We need an indoor delivery robot for hospitals and hotels: a driverless carrier with an open load deck and an insulated cargo box that staff lift off by hand. Today porters walk meals, samples and supplies between floors all day. The usual run is 30 kg in the box, which should hold at least 25 litres. With the box off, the deck has to take 300 kg of crates. Whoever receives the goods uses a screen and a card to sign for them. Plan on 200 a year. I'd like build cost near €12,000 each, with no more than €60,000 spent on tooling for the whole robot.

The buildings are fixed. Doors are 800 mm clear and I want 65 mm spare each side, so stay under 670 mm wide. The lifts are 1,100 mm wide inside and it has to turn round in one. There are 1:12 ramps and 6 mm sills, and it has to cope with both at full load. Top speed is 1.2 m/s on the level. Keep the deck below 400 mm so people can load it, and the whole thing below 1,050 mm so they can see over it. Empty, with its box, it should weigh under 100 kg, because it travels in a van.

It works among patients and visitors, so detecting people and stopping has to reach PL d, in every direction it can drive. It should run an eight-hour shift on the usual load and put itself on charge. If it dies in a corridor, one person must be able to push it out of the way on the level. Drinks will get spilled on the deck, and that mustn't reach the electrics.

## Design

**What the building and the load ask**

1. **Load cases.** I size for 387 kg: 300 kg of goods and 87 kg of robot, which weighs 3,796 N. A 1:12 ramp takes 315 N plus 76 N of rolling drag (coefficient 0.02), so 391 N. Level running needs far less. The ramp sets the motors, and the lift sets the wheel layout.

**Turning round in a 1,100 mm lift**

2. **Two driven wheels at mid-length, four castors.** A steered axle cannot turn on the spot. Driven wheels 100 mm from one end of an 860 mm body would sweep a circle of over 1,500 mm. With the axle in the middle, the bumper's corner runs at a radius of 493 mm, so the circle is 985 mm.

3. **Rockers, so that grip follows the load.** Six wheels on a rigid frame would lift the driven pair at the foot of a ramp.
   - Sprung drive wheels would need 391 / 0.6 = 652 N of spring force for the loaded ramp. The empty robot weighs only 853 N, so its castors would hardly touch.
   - Instead, each side has a rocker with the drive wheel 75 mm behind its pivot and a castor swivel 205 mm ahead. With the castor trailing 28 mm, the wheel takes 177/252 = 70% of the pivot's load; with about half the robot's weight on the pivots, the pair takes 35% of it.
   - Grip is 0.35 × 3,796 × 0.6 = 797 N. The rocker turns ±4.5°; a ramp's foot asks 3.9°.
   - A 140 N spring on each arm holds up the empty robot's nose as it brakes.

**Driving, holding and being pushed**

4. **Direct-drive hub motors.** The ramp needs 391 / 2 × 0.08 = 15.6 N·m a wheel; each motor is rated at 16 and peaks at 40. A geared motor could be smaller, but whoever pushes a dead robot would have to turn its reducer.
   - Two 6005 bearings carry each drum on a fixed 42CrMo4 axle. A wheel load of 664 N acts 106 mm from the clamp, where the flatted, bored section has about 1,240 mm³: 57 MPa.
   - Spring-applied brakes of 24 N·m give 600 N against the ramp's 315 N.
   - A key switch lifts the brakes from a small reserve battery, so the robot rolls even with a flat main pack.

**Carrying 300 kg over an open gap**

5. **Base, gap, deck.** Scanners on two opposite outside corners, each 80 mm wide, would leave 670 − 160 = 510 mm for the body. I put them inside and let them look out through a slot between base and deck, 231 mm above the floor. Four 22 mm steel posts bridge the slot. They stand over the rocker pivots and rear castors, so the cargo's weight goes straight down. Each rear castor carries about 97 kg and is rated at 250.

6. **Aluminium deck on a steel base.** The mass limit pays for aluminium up here. A 4 mm plate has two welded channel ribs. With 1,470 N in the middle of the 355 mm between posts, a rib sees 130 N·m, or 53 MPa even without the plate's help. The base pan is 3 mm steel, which takes welded stools, stiffeners and knocks.

**Stopping before it reaches a leg**

7. **Two safety scanners, two encoders, one safety controller.** The worst stop is 387 kg going down 1:12 with brakes worn by a fifth: (480 − 315) / 387 = 0.426 m/s². From 1.2 m/s, with 0.16 s of reaction, that takes 1.88 m, so the field is 2.0 m. Slower steps use shorter fields. Switching bumper edges and two stop buttons back them up. Ultrasonic probes and a depth camera watch for what a single scan plane misses. Neither is rated PL d, and a fallen person can lie below the plane. PL d sensing must also catch a person lying on the floor, in every direction; whether lower or extra scanners do it has to be worked out, and may cost base height.

**Power, wiring and spills**

8. **48 V, 30 Ah pack on a rear drawer.** 20 Ah would last 960 Wh / 120 W = 8 h when new, but 6.4 h once worn to 80%. 30 Ah still gives 1,440 × 0.8 / 120 = 9.6 h. Thirty LiFePO4 cells of 15 Ah, each 33 mm across and 140 mm long, stand in four staggered rows. These take 123 × 289 mm of the 136 × 365 mm case and leave one end for the protection board. The cells weigh 30 × 0.27 = 8.1 kg, the whole pack about 10.5. A floating plug connects it as the drawer goes home. Two electrodes behind slots in the front cover meet the charging dock.

9. **Electronics in the tower, above the wet.** Boards, driver and computer sit on one panel below the screen. The harness rises through two sleeves of 29 mm bore. A rubber dam borders the back of the deck's opening. Motor leads leave through the hollow axles and bend freely to sealed plugs.

**How the main families are made at 200 a year**

- **Frames, brackets, deck:** laser-cut and bent sheet, which needs jigs but no dies of its own. Holes stay clear of bends.
- **Large ABS covers:** thermoformed and routed. Injection tools for 840 mm covers would break the €60,000 limit. Forming asks for draft (1° on most) and round edges. The tower's walls are flat sheet bent hot.
- **Cargo box and lid:** rotationally moulded HDPE, then foamed; a double wall comes out of one mould.
- **Carriers, pivot blocks, hub housings:** milled or turned from 6061. Axles and pivot pins are turned and ground.
- **Bought:** motor kits, brakes, bearings, castors, battery, driver, scanners, safety controller, computer, screen.

**Order of assembly and service**

1. Weld and coat the base; fit rear castors, plug bracket and guide posts.
2. Build hubs and rockers on the bench. Dowels set each pivot block straight on the pan.
3. Close the base with the top plate, which brings the scanners and charging contacts.
4. Add gap liner, posts, deck, deck cover, mat and dam.
5. Bolt on the wired tower frame; add shell, head and rear panel.
6. Slide in the battery, then fit the two base covers with their bumpers.
7. Test drives, brakes, fields and stops.

A hub motor drops out through its well after one plug and four cap screws. The battery and rear scanner come out at the back once the rear cover is off.

**Check against the brief**

| Target | Verdict |
|---|---|
| Width under 670 mm | Met: 600 over the stop buttons, 599 over the bumper |
| Turn in a 1,100 mm lift | Met on size: 985 mm circle; scanner fields that close to walls to be tested |
| Deck under 400, height under 1,050 mm | Met: 351 and 914 mm |
| Mass under 100 kg | Met on paper: sum of parts about 87 kg; to be weighed |
| 300 kg payload | Castors hold at 97 of 250 kg, and axles at 57 MPa against 650 or more for 42CrMo4 once quenched and tempered. Ribs see 53 MPa against about 65 for 5052 softened by welding; fatigue of the weld stitches to be worked out, and the whole load path to be tested |
| 1:12 ramp, full load | Continuous torque isn't shown: 15.6 of 16 N·m, a thin margin, rests on an assumed drag. Drag to be measured and motor heat on the longest ramp worked out; if it fails, a stronger motor. Grip to be tested, as climbing moves weight rearward |
| 6 mm sill, full load | Rolling: to be tested. From rest it cannot climb: the rear castors need 1,898 × 0.54 = 1,025 N, above the 797 N of grip and the motors' peak of 1,000 N. After such a stop the computer backs it off 150 mm, so that the drive wheels stay past the sill, and takes a run: at 0.3 m/s it carries 17 J, and the rear's lift takes 1,898 × 0.006 = 11 J; to be tested too |
| 1.2 m/s | Met: 143 rpm on 160 mm wheels; the motor's 250 W at 16 N·m give 149 rpm, and the level asks only 3 N·m |
| Eight hours, 30 kg | Met on paper: 12 h on a new pack, 9.6 h on one worn to 80%; to be tested. Hauling 300 kg, about 6.7 h on a new pack |
| Self-charging | Contacts provided; the dock and its charger aren't in the model yet; docking to be tested |
| PL d, every direction | Missed for a person lying below the scan plane. Scanners and encoders are PL d, the controller PL e; the whole chain, and the shadows of posts and harness sleeves in the slot, to be validated |
| Push when dead | Brakes lift by key; about 76 N of rolling drag at full load on the level; the push to be tested |
| Spills | Dam and raised electronics; to be tested, also for seepage past the deck cover's screws and splashes into the rear panel's air inlet, 58 mm above the deck cover, which needs a hood if they get in |
| Box of 25 litres | Met: about 31 litres under the lid. With 30 kg inside it is above the 25 kg reference for one person (ISO 11228-1), so two must lift it; the buyer is to be asked whether that suits |
| Screen and card | Met: touchscreen and card reader in the sloped face |
| €12,000 and €60,000 | Not costed; parts, labour and tools must be priced before release. Formed covers, bent sheet and bought motor kits serve it |

The model below still lacks the sensing of a lying person, and the dock with its charger. Both must work before we release the robot.

design.py (build123d, millimetres) builds the pieces and their assembly, and ends with product, the parts list, where each made piece names the folder of its shop programs. Its other words: bodies: what moves as one, the first standing still; joins: how the copies of a body hold; joints: a tree, each at 0 in the pose drawn; stops: copies that meet at the end of a range; rolls: how it runs on the floor; springs: their two ends; cables: drawn only; order: each copy with the way it comes from, and how far; show: about six seconds of the product at work; along: threaded on before the wire is fixed; carries: the load of its use; yearly: how many are made in a year; spec: the ratings, loads, sizes and flows of such a product; drives: what moves each axis; tools: tool points with their payload. Part 1 of 4:

FILE: design.py
"""Indoor delivery robot with an open deck and a cargo box. It drives toward -y; the origin lies on the floor between the drive wheels."""

import math
from functools import cache

from build123d import *


# ---- Outside; heights count from the floor
WIDTH, LENGTH, CORNER = 580, 840, 60
FRONT = -LENGTH / 2
WALL = 3  # all ABS covers
DRAFT = 1  # formed covers
SKIRT_Z, SKIRT_TOP, SKIRT_T, SKIRT_INSET, SKIRT_CORNER = 57, 116, 1.5, 4.5, 66
BUMPER_Z, BUMPER_H, BUMPER_OUT = 83, 29, 14
BUMPER_LEAD_Z = BUMPER_Z + BUMPER_H / 2
BASE_Z, BASE_TOP, BASE_EDGE = 113, 208, 10
BASE_SEAM_Y, SEAM = -155, 0.6  # between the two base shells
BASE_OPENING = (472, 768, 20)
CHARGE_SLOTS, CHARGE_SLOT_W, CHARGE_SLOT_R = ((190.5, 13), (148, 20)), 72, 3.5  # height of the middle, and size
STRIP_Y, STRIP_Z, STRIP_L, STRIP_H = 78, 129, 435, 16
LINER_SIZE, LINER_Z, LINER_TOP, LINER_EDGE = (486, 784, 26), 208.5, 215, 5
LAMP_X, LAMP_Y, LAMP_D, LAMP_H, LAMP_EDGE, LAMP_SPIGOT = 217, -366, 30, 12, 1.5, 14
LAMP_BORE, LAMP_BORE_L = 6.5, 9  # a 5 mm LED stands free in it
TRAY_Z, TRAY_TOP, TRAY_INSET, TRAY_EDGE, TRAY_DRAFT = 239, 266.5, 1, 6, 4  # its rim ends just under the deck cover's
SONAR_Z, SONAR_EYE, SONAR_PITCH, SONAR_D, SONAR_LIP = 255, 14, 22, 12, (17, 1.2)  # each probe sits in a rubber sleeve, and both pull out from outside
SONAR_REAR_X = 140
DECK_Z, DECK_TOP, DECK_EDGE = 268, 345, 18
LEDGE_Z, LEDGE_END, LEDGE_EDGE = 303, -290, 5
DECK_OPENING = (500, 202, 25)  # under the tower
DECK_OPENING_Y = -296.5
DAM_W, DAM_H, DAM_L = 6, 6, 85  # round the back of that opening, against spills
WINDOW_T, WINDOW_TOP, WINDOW_INSET, WINDOW_CORNER = 2, 382, 12, 65
TOWER_D, TOWER_Z = 235, 341
TOWER_BACK = FRONT + TOWER_D
TOWER_SEAM = 160  # from the front to the rear panel
NOTCH_TOP, NOTCH_W, NOTCH_FOOT, NOTCH_CORNER, NOTCH_BLEND = 367, 256, 306, 12, 20
SLOPE = 26.5
RISE = math.tan(math.radians(SLOPE))
HEAD_Z, HEAD_BROW = 650, 817  # rim and sloped face, where they meet the front
HEAD_PROUD, HEAD_SHOULDER, HEAD_EDGE = 1, 72, 30
BAR_Z, BAR_L, BAR_H = 683, 296, 18
CUP_Z, CUP_FLANGE, CUP_FLANGE_T = 767, 89, 2  # a stop button sits in a cup in each side of the head
CUP_D, CUP_BORE, CUP_X, CUP_FLOOR, CUP_PLAY = 82, 78, 258, 3, 1  # 19 all round the button for the fingers; its underside counts from the robot's middle
DIFFUSER_T, DIFFUSER_FLANGE, DIFFUSER_LAP, DIFFUSER_PLAY = 6, 2.5, 3, 0.6

# ---- Control face: x across, s up the slope from the brow
FASCIA_SIZE, FASCIA_OPENING, FASCIA_S = (388, 168, 12), (389, 169, 12.5), 114
SCREEN_W, SCREEN_H, SCREEN_S = 223, 125, 122
BEZEL_SIZE, BEZEL_OPENING, BEZEL_T = (247, 139, 4), (248, 140, 4.5), 5
EYE_S, EYE_D = 42, 12
BUTTONS, BUTTON_D = ((-165, 102), (-165, 156)), 19
READER_AT, READER_SIZE = (153, 128), (52, 40, 6)
CONSOLE_SIZE, CONSOLE_T = (424, 176, 6), 2
CONSOLE_STUDS = [(x, s) for x in (-204, 204) for s in (75, 155)]
SCREEN_STUDS = [(x, SCREEN_S + s) for x in (-126, 126) for s in (-50, 50)]

# ---- Cargo box
BOX_Y, BOX_W, BOX_L, BOX_H, BOX_CORNER, BOX_DRAFT = 126, 458, 408, 310, 16, 2  # at its foot
BOX_SKIN, BOX_WALL, BOX_FLOOR, FILL_HOLE = 3, 48, 40, 20  # double wall, foamed through a plugged hole
FEET_X, FEET_Y, FEET_D, FEET_H, FEET_FLANK, FEET_PLAY = 155, 135, 50, 5, 30, 3  # moulded on; they drop into holes in the mat
GRIP_W, GRIP_H = 150, 215
GRIP_DEEP, GRIP_ROOT = 32, 4  # a flat ledge for the fingers
FLUTE_AT, FLUTE_W, FLUTE_H, FLUTE_DEEP = 148, 36, 285, 6
LID_W, LID_L, LID_H, LID_CORNER, LID_EDGE, LID_RIM, LID_DISH = 490, 440, 24, 26, 6, 45, 6
LID_BRIM, LID_STEP = 15, 12
LID_PLUG, LID_PLAY = 14, 3
MAT_SIZE, MAT_T, MAT_HOLE = (440, 390, 15), 6, 18  # nothing stands above it, so that a crate lies flat
BOX_Z = DECK_TOP + MAT_T
DECK_BOLTS, DECK_WASHER = (200, 300), (15, 5.3, 1)  # the deck cover's screws, sunk in the mat

# ---- Base frame
PAN_Z, PAN_T, PAN_X, PAN_Y, PAN_RIM = 25, 3, 269, 384, 32
PAN_TOP = PAN_Z + PAN_T
PAN_END_X, PAN_SIDE_Y = 215, 340  # where the flanges end
SKIRT_SCREW_Z, SKIRT_SCREW_X, SKIRT_SCREW_Y = 70, 190, 140
EAR_W, EAR_TOP, EAR_CORNER, EAR_PLAY = 44, 97, 4, 0.5
BEAM_Z, BEAM_T, BEAM_RELIEF = 90, 2, (170, 10)  # rib behind the bumper
WELL_X, WELL_Y, WELL_STEP_X, WELL_STEP_Y, WELL_CORNERS = 85, 84, 203, 72, (35, 5, 5)  # a hub motor drops out through its well
RAIL_L, RAIL_H = 228, 26  # it closes the frame outside a well
CASTOR_X, CASTOR_Y, CASTOR_H, CASTOR_WHEEL, CASTOR_TRAIL = 166, 280, 130, 100, 28
CASTOR_BOLTS, CASTOR_SWING, CASTOR_SHIFT = (62, 52), 172, 8  # a front castor shifts back as its rocker dips
STOOL_T, STOOL_W, STOOL_SPAN, TAB_W, TAB_X, TAB_PLAY = 4, 90, 178, 12, 36, 0.2  # two tabs place it in the pan
STIFFENER_X, STIFFENER_Y, STIFFENER_L, STIFFENER_H = 75, 70, 600, 35  # they also guide the battery drawer
TOP_Z, TOP_T, TOP_SIZE = 198, 3, (556, 816, 48)  # top plate
TOP_TOP = TOP_Z + TOP_T
SPACER_D, SPACER_L, STUD_HOLE = 25, TOP_Z - CASTOR_H - STOOL_T, 13  # the holes take up the weldment's scatter
LUG_T, LUG_IN, LUG_FOOT, LUG_NECK, LUG_H = 15, 24, (-10, 12), 52, 86  # shell lugs: the screw counts from the outside, the foot from the screw
LUG_END_X, LUG_SIDE_Y, LUG_Z = 120, 200, BEAM_Z + BEAM_T
SCANNERS, SCANNER_WAYS = ((0, -305), (-150, 340)), (0, 40)  # the rear one stands beside the battery, and slides out at the back
SCANNER_Z, SCANNER_W, SCANNER_H, SCANNER_BOLTS = 142, 80, 95, 60  # they scan 6 under their tops, over the lamps
CRADLE_T, CRADLE_W, CRADLE_SCREW_X, CRADLE_SCREW_Y = 2, 90, 58, 26
SLEEVE_X, SLEEVE_Y, SLEEVE_D, SLEEVE_BORE, SLEEVE_L = 26, -235, 34, 29, 50
SLEEVE_COLLAR = (39, 10.5)  # trapped between top plate and liner
LINER_POST_D, LINER_POST_L = 7.1, LINER_TOP - WALL - TOP_Z  # self-clinching standoffs M4
GROMMET_HOLE, GROMMET_BORE, GROMMET_D, GROMMET_LIP = 12, 8, 16, 2  # it grips a lamp's LED holder, which pulls out from below
HOLDER_D, HOLDER_L, HOLDER_COLLAR = GROMMET_BORE + 0.4, 15, (11, 3)
BLOCK_W, BLOCK_D, BLOCK_Z, BLOCK_Y, BLOCK_SCREW_X = 104, 23, 132, -414, 43  # charge block
ELECTRODE_SIZE, ELECTRODE_POCKET, ELECTRODE_T, ELECTRODE_PITCH = (60, 10, 3.5), (60.4, 10.4, 3.5), 3, 44
FERRULE_D, FERRULE_HOLE, FERRULE_L = 6, 6.1, BLOCK_D - ELECTRODE_T  # brass sleeves take the screws' force and the current past the plastic

# ---- Drive; in the hub motor z runs outward from the middle of the tyre
TRACK, WHEEL_D, TYRE_W = 460, 160, 46
AXLE_Z = WHEEL_D / 2
DRUM_D, DRUM_BORE, DRUM_LIP, DRUM_FLOOR, DRUM_BACK, DRUM_END, BOSS_D = 136, 120, -58, 21, 26, 37, 60
DRUM_FLANGE = DRUM_D + 3  # the tyre stops on it; both its edges are chamfered
STACK, STACK_TOP, STATOR_D, AIR_GAP, SLOTS, POLES = 60, 13, 107, 0.5, 27, 30  # the coil heads clear the drum's floor by 2.5
STACK_Z, STACK_FOOT = STACK_TOP - STACK / 2, STACK_TOP - STACK
BEARING_BORE, BEARING_RACE, BEARING_D, BEARING_W = 25, 32, 47, 12  # 6005-2RS
BEARING_SEAT, AXLE_D = BEARING_D - 0.02, BEARING_BORE + 0.01  # N7, since the outer rings turn under the load, and k5
END_FLOAT = 0.3  # behind the cover's bearing, so that closing the hub cannot load the balls
COVER_FLANGE, COVER_SPIGOT, COVER_D, COVER_BORE, COVER_FLOOR, COVER_T, COVER_END = 6, 7, 112, 104, -86, 6, -104.5
RING_Z, RING_GROOVE_D, RING_GROOVE_W = DRUM_LIP + 3, 116.8, 2.65  # O-ring 116 x 2
SEAL_D, SEAL_W = 35, 5
HUB_PCD, HUB_SCREWS = 128, 6
BRAKE_PCD, BRAKE_PINS, BRAKE_PIN_D, BRAKE_PIN_L = 95, 3, 6, 20  # the brake's two discs float on dowels in the cover
BRAKE_PIN_HOLE = BRAKE_PIN_D - 0.02
AXLE_END, AXLE_BORE, AXLE_FLATS, STATOR_BORE, COLLAR_D, BRAKE_FACE = -141, 13, 21, 28, 32, -55
STATOR_SEAT = STATOR_BORE + 0.04  # s6 in H7
KEY_W, KEY_H, KEY_L, KEY_DEEP, KEY_ZS = 8, 7, 20, 4, (-70, 0)  # DIN 6885 A
LEAD_SLOT_Z, LEAD_SLOT_L, LEAD_SLOT_W = -39, 24, 10
READER_R, READER_PITCH, WEB_Z, ENCODER_RING = 27, 22, 10, (64, 49, 2)  # encoder reader on the stator's web

# ---- Rockers: on each side a drive wheel and a front castor share what the pivot carries, 70 to 30
PIVOT_Y, PIVOT_Z, ROCK = -75, 130, 4.5
CARRIER_W, CARRIER_END, CARRIER_SHOULDER, CARRIER_CROWN, CARRIER_NOSE, NOSE_T, CARRIER_CORNER = 35, 32, 24, 20, -170, 30, 7
CARRIER_X = TRACK / 2 + AXLE_END + CARRIER_W / 2
CAP_L, CAP_T, CAP_CORNER, CAP_BOLTS, CAP_GAP = 60, 14, 3, (18, 42), 0.5
SEAT_W, SEAT_CORNER = BEARING_BORE + 0.1, 6
ARM_T, ARM_Y, ARM_SCREW_YS, ARM_HALF, ARM_HOLE = 12, -102, (-114, -136, -158), 22, 16  # its underside lies level with the pivot
ARM_TOP = CASTOR_H + ARM_T
PILLAR_W, PILLAR_HALF, PILLAR_LEG, PILLAR_KNEE, PILLAR_TOP, PILLAR_BOLTS = 70, 20, 20, 90, 12, 34  # pivot block
DOWEL_D, DOWEL_L, DOWEL_IN, DOWEL_PITCH = 5, 16, 12, 55  # two in each block's foot hold its wheel straight within 0.05 degrees
DOWEL_SEAT, DOWEL_HOLE = DOWEL_D - 0.02, DOWEL_D + 0.03  # reamed: tight in the block, sliding in the pan
DOWEL_CORE, DOWEL_DRILLED = DOWEL_D - 0.2, DOWEL_IN + 2
BUSH_BORE, BUSH_D, BUSH_L, BUSH_FLANGE, BUSH_WALL, BUSH_LEAD = 20, 23, 21.5, 30, 1.5, 1  # composite bushes, housing H7
JOURNAL_D, SPIGOT_D, PIN_COLLAR, PIN_FLOAT, PIN_LEAD = BUSH_BORE - 0.04, BUSH_BORE - 0.01, 28, 0.2, 0.5  # f7 and h6
SHIM_T, CLIP_T, CLIP_GROOVE_D, CLIP_GROOVE_W, CLIP_EDGE = 1, 1.2, 19, 1.3, 1.7  # DIN 988 and DIN 471
PIN_X = CARRIER_X + CARRIER_W / 2  # the pivot pin's z counts outward from here
PIN_SHOULDER = CASTOR_X - PILLAR_W / 2 - BUSH_WALL - PIN_FLOAT - PIN_X
PIN_GROOVE = CASTOR_X + PILLAR_W / 2 + BUSH_WALL + SHIM_T - PIN_X
PIN_END = PIN_GROOVE + CLIP_GROOVE_W + CLIP_EDGE
GUIDE_Y, GUIDE_D, GUIDE_FOOT_D, NOSE_POST_AT = -190, 12, 25, (66, -362)  # two more of these posts hold up the top plate's nose
GUIDE_L = TOP_Z - PAN_TOP
BUFFER_T, BUFFER_GAP = 4, 10  # the arm meets a buffer at each end of its rocking
BUFFER_ZS = (ARM_TOP + BUFFER_GAP, CASTOR_H - BUFFER_GAP - BUFFER_T)
SEAT_D, SEAT_STEM, SEAT_T, SEAT_BORE, SEAT_L = 40, 28, 3, GUIDE_D + 0.3, TOP_Z - BUFFER_ZS[0] - BUFFER_T
SPRING_D, SPRING_WIRE, SPRING_COILS, SPRING_FREE = 38, 3.5, 4, 68  # 9.3 N/mm, 140 N as fitted: it holds up the empty robot's nose as it brakes
SPRING_L = TOP_Z - SEAT_T - ARM_TOP

# ---- Battery drawer and plugs in the base
BATTERY_SIZE, BATTERY_PLUG_Z = (136, 365, 158), 92
BATTERY_Y = PAN_Y - BATTERY_SIZE[1] / 2
BAY_T, BAY_W, BAY_SIDE, BAY_STOP, BAY_FRONT, BAY_SCREW_X, BAY_SCREW_Z = 3, 146, 58, 25, (204, 46), 90, 44  # battery tray
STRAP_T, STRAP_W, STRAP_Y, STRAP_SCREW_Z = 1.5, 30, 100, 48
PAD_T, PAD_SQUEEZE = 3, 1  # foam between straps and battery
BAY_PLAY, END_PAD_SIZE, END_PAD_T, END_PAD_Z = 4, (110, 16, 3), 6, 13  # foam in the pocket's play keeps the battery against the rear flange
JACK_T, JACK_YS, JACK_HALVES, JACK_TOPS, JACK_BOLTS = 3, (-12, -110), (42, 72), (108, 100), (50, 60)  # plug bracket: its battery leg and its motor leg
JACK_Y = sum(JACK_YS) / 2
BATTERY_PLUG_SIZE, BATTERY_PLUG_BOLTS, MOTOR_PLUG_X = (44, 14), 66, 55

# ---- Electrics on the tower panel, as seen from behind; heights count from the floor
DRIVER_AT, DRIVER_SIZE, DRIVER_BOLTS = (-132, 465), (97, 150, 32), (76, 140)
DRIVER_PLUGS = {"supply": (30, -52), "phases 1": (-30, -34), "phases 2": (0, -16), "sensors 1": (-30, 2), "sensors 2": (30, 10), "resistor": (-30, 52), "safety": (0, 52), "bus": (30, 52)}
CONTACTOR_AT, CONTACTOR_PITCH = (-30, 425), 60
RELAY_AT, RELAY_PITCH = (-40, 586), 112
SONAR_BOX_AT, SONAR_BOX_PITCH = (-145, 575), 62  # the ultrasonic probes' controller
RESISTOR_AT, RESISTOR_PITCH = (-135, 625), 76
RESERVE_AT, RESERVE_PITCH = (-26, 505), 84
COMPUTER_AT, COMPUTER_SIZE, COMPUTER_BOLTS = (0, 712), (180, 130, 50), (196, 112)
PORTS = {1: ("supply", "bus", "scanner", "rear scanner", "fan", "card reader", "aerial 2"),  # up its two sides
         -1: ("depth camera", "safety", "speaker", "button", "screen", "face camera", "aerial 1")}
PORT_PITCH, PORT_DEEP, PORT_SIZE = 15, 22, (6, 12, 16)
BOARD_T, BOARD_CORNER, BOARD_LIFT, BOARD_MARGIN = 1.6, 3, 10, 5
BOARD_POST_D = 4.2  # self-clinching standoffs M3
POWER_AT, POWER_SIZE = (105, 455), (160, 150)
POWER_PROP = (-5, -8)  # a fifth post, where the fuses are pushed in
POWER_PLUGS = {"battery": (0, -58), "drive": (36, -58), "charge": (-36, -58), "brakes": (-46, 64), "relay": (-20, 64), "reserve": (-4, 64), "control": (28, 64), "tower": (60, 64)}
POWER_FUSES, FUSE_PEG = {"drive": (18, -42), "charge": (-36, -41), "converters": (0, -24)}, 2.4
CONTROL_AT, CONTROL_SIZE = (105, 590), (150, 104)
CONTROL_PLUGS = {"supply": (-56, 43), "safety": (-38, 43), "release": (-22, 43), "brake 1": (-2, 43), "brake 2": (18, 43), "strip 1": (38, 43), "strip 2": (55, 43),
                 "lamp 1": (-58, -44), "lamp 2": (-46, -44), "bar": (-32, -44), "sonar": (-12, -44), "computer": (10, -44), "driver": (30, -44), "battery": (50, -44)}

# ---- Deck and tower frames
PLATE_T, PLATE_X, PLATE_Y, PLATE_RIM, PLATE_END_X, PLATE_SIDE_Y = 4, 245, 392, 30, 220, 365
PLATE_TOP = DECK_TOP - WALL
RIB_Z, RIB_T, RIB_W, RIB_L, RIB_HOLE, RIB_WASHER = 302, 4, 50, 770, 11, (16, 8.4, 1.6)
POST_D, POST_L, POST_STUD, POST_FLATS, POST_FLAT_Z, POST_FLAT_L = 22, RIB_Z - TOP_TOP, 20, 19, 26, 16
HANGER_Y, WASHER_D, WASHER_T = 220, 25, 1.5  # standoffs and washers of the deck tray
CAMERA_Y, CAMERA_TILT, CAMERA_DROP, CAMERA_BOLTS, BRACKET_T = -372, 12, 19, 45, 2
FRAME_T, FRAME_X, FRAME_FRONT, FRAME_FLANGE = 2, 190, 35, 28  # tower frame; its front counts from the tower's
FRAME_SCREW_X, FRAME_FOOT_YS, FRAME_TOP_S = 207, (70, 195), (58, 172)
FOOT_BAR_W, FOOT_BAR_T, FOOT_BAR_END = 24, 4, 20
PANEL_Z, PANEL_TOP, PANEL_RIM = 375, 782, 16
BOSS_ZS, SHELL_BOSS_D = (420, 620), 20
BOSS_L = FRAME_FRONT - FRAME_T - WALL
REAR_SCREW_X, REAR_SCREW_ZS = 175, (400, 565, 730)
KEY_AT, RELEASE_AT, FAN_AT, SPEAKER_AT = (212, 725), (-212, 725), (90, 690), (-90, 690)  # on the back, seen from behind
FAN_BOLTS, SPEAKER_BOLTS, SWITCH_HOLE = 71.5, 42, 22.3  # the last for 22 mm switches, IEC 60947-5-1
YOKE_W, YOKE_H, YOKE_WAY = 76, 50, 52  # stop bracket, and the way to it through the upright
LAP_SIZE, LAP_Z = (24, 320), 540
AERIAL_AT = (100, 600)  # from the front, and height

# ---- Fasteners
PITCH = {3: 0.5, 4: 0.7, 5: 0.8, 6: 1, 8: 1.25, 10: 1.5}
CLEAR = {3: 3.4, 4: 4.5, 5: 5.5, 6: 6.6, 8: 9, 10: 10.5}
THREAD_DEPTH, GUIDE_THREAD, HUB_THREAD, CAP_THREAD, BLOCK_THREAD = 20, 15, 12, 18, 15  # blind threads of M8 and M10, in guides, drums, carriers and the charge block
INSERT_D, INSERT_L, INSERT_BORE_L = 5, 8, 12  # heat-set, M4
COVER_HOLE, COVER_WASHER = 7, (12, 4.3, 1.6)  # they let bonded lugs and bosses lie 1.5 off their places
EDGE = 0.5  # chamfer of turned ends
EDGE_BREAK = 0.3  # of the cut edges that a hand meets on pan, skirts and battery tray
CLINCH = {4: (5.4, 7.9, 2), 5: (6.4, 8.7, 2), 6: (8.7, 11, 4)}  # shank, body, height
UP, DOWN = (Align.CENTER, Align.CENTER, Align.MIN), (Align.CENTER, Align.CENTER, Align.MAX)


def tan(degrees):
    return math.tan(math.radians(degrees))


def four(x, y, about=(0, 0)):
    return [(about[0] + i * x, about[1] + j * y) for i in (-1, 1) for j in (-1, 1)]


def pattern(sizes, about=(0, 0)):
    return four(sizes[0] / 2, sizes[1] / 2, about)


def board_holes(size, *props):
    return [*four(size[0] / 2 - BOARD_MARGIN, size[1] / 2 - BOARD_MARGIN), *props]


def facing(at, way, x_dir=None):
    """A plane at a point, with its z along a way."""
    return Plane(at, x_dir=x_dir or ((1, 0, 0) if abs(way[0]) < 0.1 else (-way[1], way[0], 0)), z_dir=way)


def slope(y, z):
    return Plane((0, y, z), x_dir=(1, 0, 0), z_dir=(0, -RISE, 1))


def pair(x, y):
    """Left, then right."""
    return [(x, y), (-x, y)]


def ends(about, pitch):
    return [(about[0] + i * pitch / 2, about[1]) for i in (-1, 1)]


FRONT_CASTORS, REAR_CASTORS, PIVOTS = pair(CASTOR_X, -CASTOR_Y), pair(CASTOR_X, CASTOR_Y), pair(CASTOR_X, PIVOT_Y)
CASTORS, POSTS = FRONT_CASTORS + REAR_CASTORS, PIVOTS + REAR_CASTORS
LAMPS, SLEEVES, SPRINGS = pair(LAMP_X, LAMP_Y), pair(SLEEVE_X, SLEEVE_Y), pair(CARRIER_X, GUIDE_Y)
GUIDES = SPRINGS + pair(*NOSE_POST_AT)
PILLAR_FOOT_Y = PIVOT_Y - PILLAR_HALF + PILLAR_LEG / 2
PILLAR_SCREWS, DOWELS = ([place for x, _ in PIVOTS for place in ends((x, PILLAR_FOOT_Y), pitch)] for pitch in (PILLAR_BOLTS, DOWEL_PITCH))
DECK_SCREWS = pattern(DECK_BOLTS, (0, BOX_Y))
HANGERS = four(CASTOR_X, HANGER_Y)
LINER_SCREWS = [(x, y) for x in (-215, 215) for y in (-250, 0, 250)]
FRAME_FEET = [(x, FRONT + y) for x in (-FRAME_SCREW_X, FRAME_SCREW_X) for y in FRAME_FOOT_YS]
BRACKET_SCREWS = [(x, CAMERA_Y + 24) for x in (-20, 20)]
CRADLE_SCREWS = [place for scanner in SCANNERS for place in four(CRADLE_SCREW_X, CRADLE_SCREW_Y, scanner)]
BLOCK_SCREWS = [(x, BLOCK_Y + BLOCK_D - 8) for x in (-BLOCK_SCREW_X, BLOCK_SCREW_X)]
JACK_SCREWS = pattern(JACK_BOLTS, (0, JACK_Y))
UNIT_SCREWS = [*pattern(DRIVER_BOLTS, DRIVER_AT), *ends(CONTACTOR_AT, CONTACTOR_PITCH), *ends(RELAY_AT, RELAY_PITCH), *ends(RESISTOR_AT, RESISTOR_PITCH), *ends(RESERVE_AT, RESERVE_PITCH),
               *ends(SONAR_BOX_AT, SONAR_BOX_PITCH)]
POWER_HOLES, CONTROL_HOLES = board_holes(POWER_SIZE, POWER_PROP), board_holes(CONTROL_SIZE)
BOARD_POSTS = [(u + x, v + y) for (u, v), holes in ((POWER_AT, POWER_HOLES), (CONTROL_AT, CONTROL_HOLES)) for x, y in holes]
# Shell lugs as x, y and the way that they face; the first four belong to the front shell.
LUGS = [lug for j in (-1, 1) for i in (-1, 1) for lug in ((i * LUG_END_X, j * (LENGTH / 2 - LUG_IN), 90 * j), (i * (WIDTH / 2 - LUG_IN), j * LUG_SIDE_Y, 90 - 90 * i))]
# Seats of the skirt's standoffs on the pan, by turns at an end and at a side; the first four hold the front skirt.
SKIRT_SEATS = [seat for j in (-1, 1) for i in (-1, 1) for seat in (
    facing((i * SKIRT_SCREW_X, j * PAN_Y, SKIRT_SCREW_Z), (0, j, 0)), facing((i * PAN_X, j * SKIRT_SCREW_Y, SKIRT_SCREW_Z), (i, 0, 0)))]
SKIRT_GAPS = (LENGTH / 2 - SKIRT_INSET - SKIRT_T - PAN_Y, WIDTH / 2 - SKIRT_INSET - SKIRT_T - PAN_X)
BAY_SEATS = [facing((x, PAN_Y, BAY_SCREW_Z), (0, 1, 0)) for x in (-BAY_SCREW_X, BAY_SCREW_X)]


def sonar_seats():
    """Pairs of places on the deck tray's wall, square to it: front, both front corners, and two at the back."""
    radius = CORNER - TRAY_INSET - (TRAY_TOP - SONAR_Z) * tan(TRAY_DRAFT)
    x, y, spread = WIDTH / 2 - CORNER, LENGTH / 2 - CORNER, math.degrees(SONAR_PITCH / 2 / radius)
    places = [*(Pos(j * SONAR_PITCH / 2, -y) for j in (-1, 1)),
              *(Pos(i * x, -y) * Rot(0, 0, 45 * i + j * spread) for i in (-1, 1) for j in (-1, 1)),
              *(Pos(i * SONAR_REAR_X + j * SONAR_PITCH / 2, y) * Rot(0, 0, 180) for i in (-1, 1) for j in (-1, 1))]
    return [place * Pos(0, -radius, SONAR_Z) * Rot(90 + TRAY_DRAFT, 0, 0) for place in places]


def scanner_windows(play):
    """The middle and the size of each; the rear one runs out at the back."""
    return [((x, y + way / 2), (SCANNER_W + play, SCANNER_W + play + way, 6)) for (x, y), way in zip(SCANNERS, SCANNER_WAYS)]


SONARS = sonar_seats()


# ---- Shapes that several pieces share

def folded(corners, thick, radius=None):
    """The section of a bent strip, from the corners of its middle line."""
    radius = radius or thick
    points = [Vector(*corner) for corner in corners]
    ways = [(b - a).normalized() for a, b in zip(points, points[1:])]
    lefts = [Vector(-way.Y, way.X) for way in ways]
    mitres = [lefts[0], *((a + b) / (1 + a.dot(b)) for a, b in zip(lefts, lefts[1:])), lefts[-1]]
    with BuildSketch() as section:
        Polygon(*(p - m * thick / 2 for p, m in zip(points, mitres)), *[p + m * thick / 2 for p, m in zip(points, mitres)][::-1], align=None)
        for point, mitre, a, b in zip(points[1:], mitres[1:], ways, ways[1:]):
            inward = mitre * math.copysign(thick / 2, a.cross(b).Z)
            fillet(section.vertices().sort_by_distance(point + inward)[0], radius)
            fillet(section.vertices().sort_by_distance(point - inward)[0], radius + thick)
    return section.sketch


def flange(start, end, outward, way, height, thick):
    """A flange bent square off a plate. start and end lie where the bend begins, on the face that is inside the bend."""
    start, end, outward = Vector(start), Vector(end), Vector(outward)
    along = outward.cross(Vector(way))
    plane = Plane(start if (end - start).dot(along) > 0 else end, x_dir=outward, z_dir=along)
    with BuildPart() as wing:
        extrude(plane * folded([(-1, -thick / 2), (1.5 * thick, -thick / 2), (1.5 * thick, height - thick)], thick), (end - start).length, dir=along)
    return wing.part


def turned(*profile):
    """The half section of a round piece, from pairs of diameter and z."""
    with BuildSketch(Plane.XZ) as section:
        Polygon(*((d / 2, z) for d, z in profile), align=None)
    return section.sketch


def tapped(d, depth):
    """A blind tapped hole below z = 0, with its drilled end."""
    core, drilled = d - PITCH[d], depth + 3 * PITCH[d]
    with BuildPart() as hole:
        revolve(turned((0, 0), (d, 0), (d, -depth), (core, -depth), (core, -drilled), (0, -drilled - core / 2 / tan(59))), Axis.Z)
    return hole.part


def insert_bore():
    """The drilled hole for a heat-set insert, below z = 0."""
    with BuildPart() as hole:
        revolve(turned((0, 0), (0, -INSERT_BORE_L - INSERT_D / 2 / tan(59)), (INSERT_D, -INSERT_BORE_L), (INSERT_D, 0)), Axis.Z)
    return hole.part


def dowel_seat():
    """A blind reamed hole below z = 0, with its lead-in and its drilled end."""
    with BuildPart() as hole:
        revolve(turned((0, 0), (DOWEL_SEAT + 2 * EDGE, 0), (DOWEL_SEAT, -EDGE), (DOWEL_SEAT, -DOWEL_IN), (DOWEL_CORE, -DOWEL_IN), (DOWEL_CORE, -DOWEL_DRILLED),
                       (0, -DOWEL_DRILLED - DOWEL_CORE / 2 / tan(59))), Axis.Z)
    return hole.part


def tub(size, height, edge, wall=0, drop=0, draft=DRAFT):
    """The body of a formed cover on its rim, or with wall the room in it; drop carries it on past the rim."""
    grow = drop * tan(draft) - wall
    with BuildPart() as body:
        with BuildSketch(Plane.XY.offset(-drop)):
            RectangleRounded(size[0] + 2 * grow, size[1] + 2 * grow, size[2] + grow)
        extrude(amount=height + drop - wall, taper=draft)
        fillet(body.faces().sort_by(Axis.Z)[-1].edges(), edge - wall)
    return body.part


def horseshoe(width, depth, corner, thick):
    """The plan of a U-shaped wall: its back lies on y = 0, its legs point to +y."""
    x = (width - thick) / 2
    return folded([(-x, depth), (-x, thick / 2), (x, thick / 2), (x, depth)], thick, corner - thick)


# ---- Base frame

def make_base_pan():
    x, y = PAN_X - 2 * PAN_T, PAN_Y - 2 * PAN_T
    with BuildPart() as pan:
        with BuildSketch() as floor:
            well = [(WELL_X, WELL_STEP_Y), (WELL_STEP_X, WELL_STEP_Y), (WELL_STEP_X, WELL_Y)]
            Polygon((0, 0), (WELL_X, 0), *well, (x, WELL_Y), (x, PAN_SIDE_Y), (PAN_END_X, y), (0, y), align=None)
            for corner, radius in zip(well, WELL_CORNERS):
                fillet(floor.vertices().sort_by_distance(corner)[0], radius)
        extrude(amount=PAN_T)
        add(flange((STIFFENER_X, y, PAN_T), (PAN_END_X, y, PAN_T), (0, 1, 0), (0, 0, 1), PAN_RIM, PAN_T))
        add(flange((x, WELL_Y, PAN_T), (x, PAN_SIDE_Y, PAN_T), (1, 0, 0), (0, 0, 1), PAN_RIM, PAN_T))
        for seat in SKIRT_SEATS[-2:]:  # ears: they hold the skirt's standoffs and back its rib
            with BuildSketch(facing(seat.origin - Vector(0, 0, PAN_Z), tuple(seat.z_dir))):
                RectangleRounded(EAR_W, 2 * (EAR_TOP - SKIRT_SCREW_Z), EAR_CORNER)
                Circle(CLINCH[5][0] / 2, mode=Mode.SUBTRACT)
            extrude(amount=-PAN_T)
        mirror(about=Plane.YZ)
        mirror(about=Plane.XZ)
        add(flange((-STIFFENER_X, -y, PAN_T), (STIFFENER_X, -y, PAN_T), (0, -1, 0), (0, 0, 1), PAN_RIM, PAN_T))  # the back stays open for the battery
        with Locations(*(Pos(0, 0, -PAN_Z) * seat.location for seat in BAY_SEATS)):
            Hole(CLINCH[5][0] / 2, PAN_T)
        with BuildSketch():
            with Locations(*((u, v + CASTOR_SHIFT / 2) for u, v in FRONT_CASTORS)):
                SlotCenterToCenter(CASTOR_SHIFT, CASTOR_SWING, rotation=90)
            with Locations(*REAR_CASTORS):
                Circle(CASTOR_SWING / 2)
                with Locations(*pair(TAB_X, -(STOOL_SPAN + STOOL_T) / 2)):
                    Rectangle(TAB_W + 2 * TAB_PLAY, STOOL_T + 2 * TAB_PLAY)
            for d, places in ((CLEAR[6], GUIDES), (CLEAR[8], PILLAR_SCREWS), (DOWEL_HOLE, DOWELS), (4, JACK_SCREWS)):
                with Locations(*places):
                    Circle(d / 2)
        extrude(amount=PAN_T, mode=Mode.SUBTRACT)
    return pan.part


def make_castor_stool():
    y, z = (STOOL_SPAN + STOOL_T) / 2, CASTOR_H - PAN_TOP + STOOL_T / 2
    with BuildPart() as stool:
        extrude(Plane.YZ * folded([(-y, 0), (-y, z), (y, z), (y, 0)], STOOL_T), STOOL_W / 2, both=True)
        with Locations(*pair(TAB_X, -y)):
            Box(TAB_W, STOOL_T, PAN_T, align=DOWN)
        with Locations((0, 0), *pattern(CASTOR_BOLTS)):
            Hole(CLEAR[8] / 2)
    return stool.part


def make_stiffener():
    with BuildPart() as bar:
        with BuildSketch():
            Trapezoid(STIFFENER_L, STIFFENER_H, 60, align=(Align.CENTER, Align.MIN))
            fillet(vertices().group_by(Axis.Y)[-1], 8)
        extrude(amount=PAN_T)
    return bar.part


def make_side_rail():
    with BuildPart() as rail:
        with BuildSketch():
            RectangleRounded(RAIL_L, RAIL_H, EAR_CORNER)
        extrude(amount=PAN_T)
    return rail.part


def make_spacer():
    with BuildPart() as spacer:
        Cylinder(SPACER_D / 2, SPACER_L, align=UP)
        chamfer(spacer.edges().filter_by(GeomType.CIRCLE), EDGE)
        with Locations(Rot(180, 0, 0)):
            add(tapped(8, THREAD_DEPTH), mode=Mode.SUBTRACT)
        with Locations((0, 0, SPACER_L)):
            add(tapped(10, THREAD_DEPTH), mode=Mode.SUBTRACT)
    return spacer.part


def make_top_plate():
    with BuildPart() as plate:
        with BuildSketch():
            RectangleRounded(*TOP_SIZE)
            for places, size in (([(0, -70)], (170, 200)), ([(0, 165)], (230, 190)), (pair(195, 130), (100, 180)),  # windows for the wiring, and to save weight
                                 (pair(195, -170), (100, 120)), (pair(140, -305), (110, 80))):
                with Locations(*places):
                    RectangleRounded(*size, 20, mode=Mode.SUBTRACT)
            for place, size in scanner_windows(4):
                with Locations(place):
                    RectangleRounded(*size, mode=Mode.SUBTRACT)
            for d, places in ((STUD_HOLE, POSTS), (CLEAR[6], GUIDES), (CLEAR[4], BLOCK_SCREWS), (LINER_POST_D, LINER_SCREWS), (SLEEVE_D + 0.3, SLEEVES),
                              (CLINCH[4][0], CRADLE_SCREWS), (GROMMET_HOLE, LAMPS)):
                with Locations(*places):
                    Circle(d / 2, mode=Mode.SUBTRACT)
        extrude(amount=TOP_T)
    return plate.part


def make_scanner_cradle():
    x, z = (CRADLE_W - CRADLE_T) / 2 + 1, TOP_Z - SCANNER_Z - CRADLE_T / 2
    with BuildPart() as cradle:
        line = [(-CRADLE_SCREW_X - 10, z), (-x, z), (-x, -CRADLE_T / 2), (x, -CRADLE_T / 2), (x, z), (CRADLE_SCREW_X + 10, z)]
        extrude(Plane.XZ * folded(line, CRADLE_T), SCANNER_W / 2, both=True)
        with Locations(*pattern((SCANNER_BOLTS, SCANNER_BOLTS))):
            Hole(CLEAR[4] / 2)
        with Locations(*four(CRADLE_SCREW_X, CRADLE_SCREW_Y)):
            Hole(CLEAR[4] / 2)
    return cradle.part


def make_harness_sleeve():
    with BuildPart() as sleeve:
        revolve(turned((SLEEVE_BORE, -TOP_T), (SLEEVE_D, -TOP_T), (SLEEVE_D, 0), (SLEEVE_COLLAR[0], 0), SLEEVE_COLLAR, (SLEEVE_D, SLEEVE_COLLAR[1]),
                       (SLEEVE_D, SLEEVE_L - TOP_T), (SLEEVE_BORE, SLEEVE_L - TOP_T)), Axis.Z)
        rims = sleeve.edges().filter_by(GeomType.CIRCLE).group_by(Axis.Z)
        chamfer(rims[0] + rims[-1], EDGE)
    return sleeve.part


def make_battery_tray():
    """A drawer; its floor's top lies on z = 0, and its rear flange is screwed to the pan's."""
    x, y = BAY_W / 2 - 2 * BAY_T, BATTERY_SIZE[1] / 2 - BAY_T
    with BuildPart() as tray:
        with Locations((0, -BAY_PLAY / 2)):
            Box(2 * x, 2 * y + BAY_PLAY, BAY_T, align=DOWN)
        for i, end in ((-1, -y - BAY_PLAY), (1, y)):
            add(flange((i * x, 15 - y, 0), (i * x, y - 15, 0), (i, 0, 0), (0, 0, 1), BAY_SIDE, BAY_T))
            add(flange((10 - x, end, 0), (x - 10, end, 0), (0, i, 0), (0, 0, 1), BAY_STOP, BAY_T))
        with BuildSketch(facing((0, y + BAY_T, 2 * BAY_T), (0, 1, 0), (-1, 0, 0))):
            RectangleRounded(*BAY_FRONT, 4, align=(Align.CENTER, Align.MIN))
            with Locations(*pair(BAY_SCREW_X, BAY_SCREW_Z - PAN_TOP - 3 * BAY_T)):
                Circle(CLEAR[5] / 2, mode=Mode.SUBTRACT)
        extrude(amount=BAY_T)
        with Locations(Plane.YZ), Locations(*pair(STRAP_Y, STRAP_SCREW_Z)):
            Hole(3 / 2)
    return tray.part


def make_plug_bracket():
    """The battery runs onto a plug in its rear leg; the motors plug into its front leg."""
    y = (JACK_YS[0] - JACK_YS[1]) / 2 - 2 * JACK_T
    with BuildPart() as bracket:
        with BuildSketch():
            Polygon(*pair(JACK_HALVES[0], y), (-JACK_HALVES[1], 10 - y), *pair(-JACK_HALVES[1], -y), (JACK_HALVES[1], 10 - y), align=None)
            with Locations(*pattern(JACK_BOLTS)):
                Circle(CLEAR[4] / 2, mode=Mode.SUBTRACT)
        extrude(amount=JACK_T)
        for j, half, top in zip((1, -1), JACK_HALVES, JACK_TOPS):
            add(flange((-half, j * y, JACK_T), (half, j * y, JACK_T), (0, j, 0), (0, 0, 1), top - PAN_TOP, JACK_T))
        with BuildSketch(Plane.XZ), Locations((0, BATTERY_PLUG_Z - PAN_TOP)):
            RectangleRounded(BATTERY_PLUG_SIZE[0] + 2, BATTERY_PLUG_SIZE[1] + 2, 1)
            with GridLocations(BATTERY_PLUG_BOLTS, 0, 2, 1):
                Circle(CLEAR[4] / 2)
        extrude(amount=-2 * y, mode=Mode.SUBTRACT)
        with BuildSketch(Plane.XZ), Locations(*pair(MOTOR_PLUG_X, AXLE_Z - PAN_TOP)):
            Circle(SWITCH_HOLE / 2)
        extrude(amount=2 * y, mode=Mode.SUBTRACT)
    return bracket.part


def make_battery_strap():
    x, z = (BAY_W + STRAP_T) / 2, BATTERY_SIZE[2] + PAD_T - PAD_SQUEEZE + STRAP_T / 2
    with BuildPart() as strap:
        extrude(Plane.XZ * folded([(-x, STRAP_SCREW_Z - 10), (-x, z), (x, z), (x, STRAP_SCREW_Z - 10)], STRAP_T), STRAP_W / 2, both=True)
        with Locations(Plane.YZ), Locations((0, STRAP_SCREW_Z)):
            Hole(CLEAR[3] / 2)
    return strap.part


def make_battery_pad():
    with BuildPart() as pad:
        with BuildSketch():
            RectangleRounded(BATTERY_SIZE[0] - 20, STRAP_W - 2, 3)
        extrude(amount=PAD_T)
    return pad.part


def make_end_pad():
    with BuildPart() as pad:
        with BuildSketch():
            RectangleRounded(*END_PAD_SIZE)
        extrude(amount=END_PAD_T)
    return pad.part


def make_charge_block():
    """z runs toward the front, y up from the underside."""
    height = TOP_Z - BLOCK_Z
    with BuildPart() as block:
        Box(BLOCK_W, height, BLOCK_D, align=(Align.CENTER, Align.MIN, Align.MAX))
        with BuildSketch(), Locations(*((0, z - BLOCK_Z) for z, _ in CHARGE_SLOTS)):
            RectangleRounded(*ELECTRODE_POCKET)
        extrude(amount=-ELECTRODE_T, mode=Mode.SUBTRACT)
        with Locations(*((i * ELECTRODE_PITCH / 2, z - BLOCK_Z) for i in (-1, 1) for z, _ in CHARGE_SLOTS)):
            Hole(FERRULE_HOLE / 2)
        with Locations(*(facing((x, height, BLOCK_Y - y), (0, 1, 0)) for x, y in BLOCK_SCREWS)):
            add(tapped(4, BLOCK_THREAD), mode=Mode.SUBTRACT)
    return block.part


def make_electrode():
    with BuildPart() as bar:
        with BuildSketch():
            RectangleRounded(*ELECTRODE_SIZE)
        extrude(amount=-ELECTRODE_T)
        with GridLocations(ELECTRODE_PITCH, 0, 2, 1):
            CounterSinkHole(CLEAR[3] / 2, 6.72 / 2, counter_sink_angle=90)  # ISO 10642 M3
    return bar.part


def make_board(size, holes, pegs=()):
    with BuildPart() as board:
        with BuildSketch():
            RectangleRounded(*size, BOARD_CORNER)
            with Locations(*holes):
                Circle(3.2 / 2, mode=Mode.SUBTRACT)
            for peg in pegs:
                with Locations(peg):
                    Circle(FUSE_PEG / 2, mode=Mode.SUBTRACT)
        extrude(amount=BOARD_T)
    return board.part


def make_power_board():
    return make_board(POWER_SIZE, POWER_HOLES, POWER_FUSES.values())


def make_controller_board():
    return make_board(CONTROL_SIZE, CONTROL_HOLES)


# ---- Hub motor and rocker

def axle_profile():
    end = DRUM_FLOOR + BEARING_W
    return [(AXLE_D - 1, AXLE_END), (AXLE_D, AXLE_END + 0.5), (AXLE_D, BRAKE_FACE), (STATOR_SEAT - 0.6, BRAKE_FACE), (STATOR_SEAT, BRAKE_FACE + 0.3),
            (STATOR_SEAT, STACK_TOP), (COLLAR_D, STACK_TOP), (COLLAR_D, DRUM_FLOOR), (AXLE_D, DRUM_FLOOR), (AXLE_D, end - 0.5), (AXLE_D - 1, end)]


def make_axle():
    profile = axle_profile()
    end = profile[-1][1]
    with BuildPart() as axle:
        revolve(turned(*profile, (AXLE_BORE, end), (AXLE_BORE, AXLE_END + 1), (AXLE_BORE + 2, AXLE_END)), Axis.Z)
        with Locations(*((i * (AXLE_FLATS / 2 + 5), 0, AXLE_END) for i in (-1, 1))):
            Box(10, BEARING_BORE, CARRIER_W, align=UP, mode=Mode.SUBTRACT)
        for z, d in zip(KEY_ZS, (AXLE_D, STATOR_SEAT)):
            with BuildSketch(Plane.YZ.offset(d / 2 - KEY_DEEP)), Locations((0, z)):
                SlotOverall(KEY_L, KEY_W, rotation=90)
            extrude(amount=KEY_W, mode=Mode.SUBTRACT)
        with BuildSketch(Plane.YZ), Locations((0, LEAD_SLOT_Z)):  # the leads leave the bore here
            SlotOverall(LEAD_SLOT_L, LEAD_SLOT_W, rotation=90)
        extrude(amount=-COLLAR_D, mode=Mode.SUBTRACT)
    return axle.part


def drum_profiles():
    """Outside and bore, each from the open side."""
    seat = DRUM_FLOOR + BEARING_W
    flange = [(DRUM_FLANGE - 2 * EDGE, TYRE_W / 2), (DRUM_FLANGE, TYRE_W / 2 + EDGE), (DRUM_FLANGE, DRUM_BACK - EDGE), (DRUM_FLANGE - 2 * EDGE, DRUM_BACK)]
    outside = [(DRUM_D - 1, DRUM_LIP), (DRUM_D, DRUM_LIP + 0.5), (DRUM_D, TYRE_W / 2), *flange,
               (BOSS_D + 8, DRUM_BACK), (BOSS_D, DRUM_BACK + 4), (BOSS_D, DRUM_END - 2), (BOSS_D - 4, DRUM_END)]
    bore = [(DRUM_BORE + 1, DRUM_LIP), (DRUM_BORE, DRUM_LIP + 0.9), (DRUM_BORE, STACK_TOP), (DRUM_BORE - 6, STACK_TOP), (DRUM_BORE - 6, DRUM_FLOOR),
            (BEARING_D + 1, DRUM_FLOOR), (BEARING_SEAT, DRUM_FLOOR + 0.5), (BEARING_SEAT, seat), (BEARING_D - 7, seat), (BEARING_D - 7, seat + 1)]
    return outside, bore


def make_wheel_drum():
    outside, bore = drum_profiles()
    with BuildPart() as drum:
        revolve(turned(*outside, (0, DRUM_END), (0, bore[-1][1]), *bore[::-1]), Axis.Z)
        with Locations((0, 0, DRUM_LIP)), PolarLocations(HUB_PCD / 2, HUB_SCREWS), Locations(Rot(180, 0, 0)):
            add(tapped(4, HUB_THREAD), mode=Mode.SUBTRACT)
    return drum.part


def cover_profiles():
    """Spigot, outside and bore, each from the open side."""
    lip, back, seat = DRUM_LIP + COVER_SPIGOT, DRUM_LIP - COVER_FLANGE, COVER_FLOOR - BEARING_W - END_FLOAT
    spigot = [(DRUM_BORE - 1.05, lip), (DRUM_BORE - 0.05, lip - 0.5), (DRUM_BORE - 0.05, DRUM_LIP), (DRUM_D, DRUM_LIP), (DRUM_D, back)]
    outside = [(COVER_D, back), (COVER_D, COVER_FLOOR - COVER_T + 1), (COVER_D - 2, COVER_FLOOR - COVER_T), (BOSS_D + 6, COVER_FLOOR - COVER_T),
               (BOSS_D, COVER_FLOOR - COVER_T - 3), (BOSS_D, COVER_END + 1), (BOSS_D - 2, COVER_END)]
    bore = [(COVER_BORE + 1, lip), (COVER_BORE, lip - 0.5), (COVER_BORE, COVER_FLOOR), (BEARING_D + 1, COVER_FLOOR), (BEARING_SEAT, COVER_FLOOR - 0.5), (BEARING_SEAT, seat),
            (BEARING_D - 7, seat), (BEARING_D - 7, seat - 1), (SEAL_D, seat - 1), (SEAL_D, COVER_END)]
    return spigot, outside, bore


def make_wheel_cover():
    spigot, outside, bore = cover_profiles()
    with BuildPart() as cover:
        revolve(turned(*spigot, *outside, *bore[::-1]), Axis.Z)
        with BuildSketch(Plane.XY.offset(RING_Z)):
            Circle(DRUM_BORE / 2 + 1)
            Circle(RING_GROOVE_D / 2, mode=Mode.SUBTRACT)
        extrude(amount=RING_GROOVE_W / 2, both=True, mode=Mode.SUBTRACT)
        with Locations((0, 0, DRUM_LIP)), PolarLocations(HUB_PCD / 2, HUB_SCREWS):
            Hole(CLEAR[4] / 2, COVER_FLANGE)
        with Locations((0, 0, COVER_FLOOR)), PolarLocations(BRAKE_PCD / 2, BRAKE_PINS):
            Hole(BRAKE_PIN_HOLE / 2, COVER_T)
    return cover.part

def carrier_outline():
    """y along the robot and the height, both from the axle; the seat for the axle's flats is open below."""
    pivot, under = PIVOT_Z - AXLE_Z, CAP_GAP - AXLE_FLATS / 2
    seat, ledge, heel = pair(SEAT_W / 2, AXLE_FLATS / 2), (PIVOT_Y - CARRIER_CROWN, pivot), (ARM_Y, pivot - NOSE_T)
    with BuildSketch() as outline:
        Polygon((CARRIER_END, under), (CARRIER_END, CARRIER_SHOULDER), (PIVOT_Y + CARRIER_CROWN, pivot + CARRIER_CROWN), (ledge[0], pivot + CARRIER_CROWN), ledge,
                (CARRIER_NOSE, pivot), (CARRIER_NOSE, heel[1]), heel, (-CARRIER_END, under), (-SEAT_W / 2, under), *seat[::-1], (SEAT_W / 2, under), align=None)
        for corners, radius in ((seat, SEAT_CORNER), ([ledge, heel], CARRIER_CORNER)):
            fillet([outline.vertices().sort_by_distance(corner)[0] for corner in corners], radius)
    return outline.sketch


def make_wheel_carrier():
    """The origin lies on the axle, which runs along x."""
    with BuildPart() as carrier:
        extrude(Plane.YZ * carrier_outline(), CARRIER_W / 2, both=True)
        with Locations(Plane.YZ), Locations((PIVOT_Y, PIVOT_Z - AXLE_Z)):
            Hole(BUSH_BORE / 2)
        chamfer(carrier.edges().filter_by(GeomType.CIRCLE).filter_by(lambda edge: edge.is_closed), PIN_LEAD)
        with Locations((0, 0, CAP_GAP - AXLE_FLATS / 2)), Locations(*pattern(CAP_BOLTS)), Locations(Rot(180, 0, 0)):
            add(tapped(6, CAP_THREAD), mode=Mode.SUBTRACT)
        with Locations(*((0, y, PIVOT_Z - AXLE_Z) for y in ARM_SCREW_YS)):
            add(tapped(8, THREAD_DEPTH), mode=Mode.SUBTRACT)
    return carrier.part


def make_rocker_arm():
    """It carries a front castor; x runs outward from the wheel carrier, y as in the robot. Turned over, it serves the other side."""
    x, half_w, half_l = CASTOR_X - CARRIER_X, CASTOR_BOLTS[0] / 2 + 14, CASTOR_BOLTS[1] / 2 + 14
    with BuildPart() as arm:
        with BuildSketch():
            Polygon(*pair(ARM_HALF, ARM_Y), (-ARM_HALF, GUIDE_Y - 25), (x - half_w, -CASTOR_Y - half_l), (x + half_w, -CASTOR_Y - half_l), (x + half_w, half_l - CASTOR_Y), align=None)
            fillet(vertices(), 6)
            for d, places in ((ARM_HOLE, [(0, GUIDE_Y)]), (CLEAR[8], [(0, y) for y in ARM_SCREW_YS] + pattern(CASTOR_BOLTS, (x, -CASTOR_Y)))):
                with Locations(*places):
                    Circle(d / 2, mode=Mode.SUBTRACT)
        extrude(amount=ARM_T / 2, both=True)
    return arm.part


def pillar_outline():
    """y along the robot and the height, both from the pivot; the leg stands clear of the drum."""
    foot, top, knee = PAN_TOP - PIVOT_Z, TOP_Z - PIVOT_Z, (PILLAR_LEG - PILLAR_HALF, PILLAR_KNEE - PIVOT_Z)
    with BuildSketch() as outline:
        Polygon((-PILLAR_HALF, foot), (knee[0], foot), knee, (PILLAR_HALF, 0), *pair(PILLAR_TOP, top), (-PILLAR_HALF, 0), align=None)
        fillet(outline.vertices().sort_by_distance(knee)[0], 15)
    return outline.sketch


def make_pivot_block():
    """It stands between pan and top plate, under a deck post; the pivot runs along x."""
    with BuildPart() as block:
        extrude(Plane.YZ * pillar_outline(), PILLAR_W / 2, both=True)
        with Locations(Plane.YZ):
            Hole(BUSH_D / 2)
        chamfer(block.edges().filter_by(GeomType.CIRCLE).filter_by(lambda edge: edge.is_closed), BUSH_LEAD)
        with Locations((0, 0, TOP_Z - PIVOT_Z)):
            add(tapped(10, THREAD_DEPTH), mode=Mode.SUBTRACT)
        for pitch, hole in ((PILLAR_BOLTS, tapped(8, THREAD_DEPTH)), (DOWEL_PITCH, dowel_seat())):
            with Locations((0, PILLAR_FOOT_Y - PIVOT_Y, PAN_TOP - PIVOT_Z)), GridLocations(pitch, 0, 2, 1), Locations(Rot(180, 0, 0)):
                add(hole, mode=Mode.SUBTRACT)
    return block.part


def pin_profiles():
    """Spigot and journal, each from its end to the collar."""
    start = 1 - CARRIER_W
    return ([(SPIGOT_D - 2 * PIN_LEAD, start), (SPIGOT_D, start + PIN_LEAD), (SPIGOT_D, 0)],
            [(JOURNAL_D - 2 * PIN_LEAD, PIN_END), (JOURNAL_D, PIN_END - PIN_LEAD), (JOURNAL_D, PIN_SHOULDER)])


def make_pivot_pin():
    """A screw draws its collar against the wheel carrier."""
    spigot, journal = pin_profiles()
    with BuildPart() as pin:
        revolve(turned((0, spigot[0][1]), *spigot, (PIN_COLLAR, 0), (PIN_COLLAR, PIN_SHOULDER), *journal[::-1], (0, PIN_END)), Axis.Z)
        with Locations((0, 0, PIN_GROOVE)):
            add(make_ring(PIN_COLLAR, CLIP_GROOVE_D, CLIP_GROOVE_W), mode=Mode.SUBTRACT)
        with Locations((0, 0, spigot[0][1])), Locations(Rot(180, 0, 0)):
            add(tapped(8, THREAD_DEPTH), mode=Mode.SUBTRACT)
    return pin.part


def make_axle_cap():
    with BuildPart() as cap:
        with BuildSketch():
            RectangleRounded(CARRIER_W, CAP_L, CAP_CORNER)
            with Locations(*pattern(CAP_BOLTS)):
                Circle(CLEAR[6] / 2, mode=Mode.SUBTRACT)
        extrude(amount=CAP_T)
    return cap.part


def guide_profile():
    """From the top down to the shoulder for the lower buffer."""
    shoulder = BUFFER_ZS[1] - PAN_TOP
    return [(GUIDE_D - 2 * EDGE, GUIDE_L), (GUIDE_D, GUIDE_L - EDGE), (GUIDE_D, shoulder), (GUIDE_FOOT_D - 2 * EDGE, shoulder), (GUIDE_FOOT_D, shoulder - EDGE)]


def make_guide_post():
    with BuildPart() as post:
        revolve(turned((0, GUIDE_L), *guide_profile(), (GUIDE_FOOT_D, EDGE), (GUIDE_FOOT_D - 2 * EDGE, 0), (0, 0)), Axis.Z)
        with Locations(Rot(180, 0, 0), Pos(0, 0, GUIDE_L)):
            add(tapped(6, GUIDE_THREAD), mode=Mode.SUBTRACT)
    return post.part


def seat_profile():
    return [(SEAT_STEM - 2, -SEAT_L), (SEAT_STEM, 1 - SEAT_L), (SEAT_STEM, -SEAT_T), (SEAT_D, -SEAT_T)]


def make_spring_seat():
    """It hangs below z = 0, guides the spring and backs the upper buffer."""
    with BuildPart() as seat:
        revolve(turned((SEAT_BORE, 0), (SEAT_BORE, -SEAT_L), *seat_profile(), (SEAT_D, 0)), Axis.Z)
    return seat.part


def make_ring(outer, inner, height):
    with BuildPart() as ring:
        with BuildSketch():
            Circle(outer / 2)
            Circle(inner / 2, mode=Mode.SUBTRACT)
        extrude(amount=height)
    return ring.part


def make_buffer():
    return make_ring(GUIDE_FOOT_D, GUIDE_D - 0.4, BUFFER_T)  # it grips the post


def make_spring():
    return make_ring(SPRING_D, SPRING_D - 2 * SPRING_WIRE, SPRING_L)


# ---- Base covers

def base_body(wall=0, drop=0):
    return tub((WIDTH, LENGTH, CORNER), BASE_TOP - BASE_Z, BASE_EDGE, wall, drop)


def base_shell(side):
    """The part of the base's cover before (-1) or behind (1) the seam."""
    with BuildPart() as shell:
        add(base_body())
        add(base_body(WALL, 1), mode=Mode.SUBTRACT)
        with BuildSketch(Plane.XY.offset(BASE_TOP - BASE_Z)):
            RectangleRounded(*BASE_OPENING)
        extrude(amount=-2 * WALL, mode=Mode.SUBTRACT)
        split(bisect_by=facing((0, BASE_SEAM_Y + side * SEAM / 2, 0), (0, side, 0)))
    return shell.part


def make_front_shell():
    with BuildPart() as shell:
        add(base_shell(-1))
        with BuildSketch(Plane.XZ.offset(-FRONT)):
            for z, height in CHARGE_SLOTS:
                with Locations((0, z - BASE_Z)):
                    RectangleRounded(CHARGE_SLOT_W, height, CHARGE_SLOT_R)
        extrude(amount=-2 * WALL, mode=Mode.SUBTRACT)
    return shell.part


def make_rear_shell():
    with BuildPart() as shell:
        add(base_shell(1))
        with BuildSketch(Plane.YZ), Locations((STRIP_Y, STRIP_Z - BASE_Z)):
            SlotOverall(STRIP_L, STRIP_H)
        extrude(amount=WIDTH, both=True, mode=Mode.SUBTRACT)
    return shell.part


def make_shell_lug():
    """It stands on the skirt's rib and reaches the shell above the light strip. Lies flat: x runs outward from the screw, y up."""
    wall = lambda y: LUG_IN - WALL - (LUG_Z + y - BASE_Z) * tan(DRAFT)
    inner, outer = LUG_FOOT
    chin = LUG_NECK + 6
    with BuildPart() as lug:
        with BuildSketch():
            Polygon((inner, 0), (outer, 0), (outer, LUG_NECK), (wall(chin), chin), (wall(LUG_H), LUG_H), (outer - 4, LUG_H), (inner, 30), align=None)
        extrude(amount=LUG_T / 2, both=True)
        with Locations(Plane.XZ):
            add(insert_bore(), mode=Mode.SUBTRACT)
    return lug.part


def make_diffuser(length, height):
    """z = 0 is the inside of the cover; the lens stands in its slot."""
    with BuildPart() as lens:
        with BuildSketch():
            SlotOverall(length + 2 * DIFFUSER_LAP, height + 2 * DIFFUSER_LAP)
        extrude(amount=-DIFFUSER_FLANGE)
        with BuildSketch():
            SlotOverall(length - DIFFUSER_PLAY, height - DIFFUSER_PLAY)
        extrude(amount=DIFFUSER_T - DIFFUSER_FLANGE)
    return lens.part


def make_side_diffuser():
    return make_diffuser(STRIP_L, STRIP_H)


def make_head_diffuser():
    return make_diffuser(BAR_L, BAR_H)


SKIRT_W, SKIRT_L = WIDTH - 2 * SKIRT_INSET, LENGTH / 2 - SKIRT_INSET


def make_skirt():
    with BuildPart() as skirt:
        extrude(horseshoe(SKIRT_W, SKIRT_L - SEAM, SKIRT_CORNER, SKIRT_T), SKIRT_TOP - SKIRT_Z, dir=(0, 0, 1))
        with Locations(Plane.XZ):
            with Locations(*((x, SKIRT_SCREW_Z - SKIRT_Z) for x in (-SKIRT_SCREW_X, SKIRT_SCREW_X))):
                Hole(CLEAR[5] / 2)
            with Locations((0, BUMPER_LEAD_Z - SKIRT_Z)):
                Hole(8 / 2)
        with Locations(Plane.YZ), Locations((SKIRT_L - SKIRT_SCREW_Y, SKIRT_SCREW_Z - SKIRT_Z)):
            Hole(CLEAR[5] / 2)
    return skirt.part


def make_skirt_rib():
    """It takes a knock on the bumper to the pan's ears, carries the shell lugs, and narrows where it slides past the side ears."""
    wide, narrow = (gap - EAR_PLAY for gap in SKIRT_GAPS)
    x, end, step = SKIRT_W / 2 - SKIRT_T, SKIRT_L - SEAM, SKIRT_L - SKIRT_SCREW_Y - EAR_W / 2 - 3
    with BuildPart() as rib:
        with BuildSketch():
            with Locations((0, SKIRT_T)):
                add(horseshoe(2 * x, end - SKIRT_T, SKIRT_CORNER - SKIRT_T, wide))
            Polygon(*pair(-x + wide, step - wide + narrow), (x - narrow, step), *pair(x - narrow, end), (narrow - x, step), align=None, mode=Mode.SUBTRACT)
            with Locations((0, SKIRT_T + wide)):  # clear of the battery
                RectangleRounded(BEAM_RELIEF[0], 2 * BEAM_RELIEF[1], 6, mode=Mode.SUBTRACT)
            with Locations(*((u, SKIRT_L + v) for u, v, _ in LUGS if v < 0)):
                Circle(COVER_HOLE / 2, mode=Mode.SUBTRACT)
        extrude(amount=BEAM_T)
    return rib.part


def liner_body(wall=0, drop=0):
    return tub(LINER_SIZE, LINER_TOP - LINER_Z, LINER_EDGE, wall, drop)


LINER_HOLES = [(POST_D + 4, POSTS), (SLEEVE_D + 2, SLEEVES), (LAMP_SPIGOT + 0.2, LAMPS), (CLEAR[4], LINER_SCREWS)]
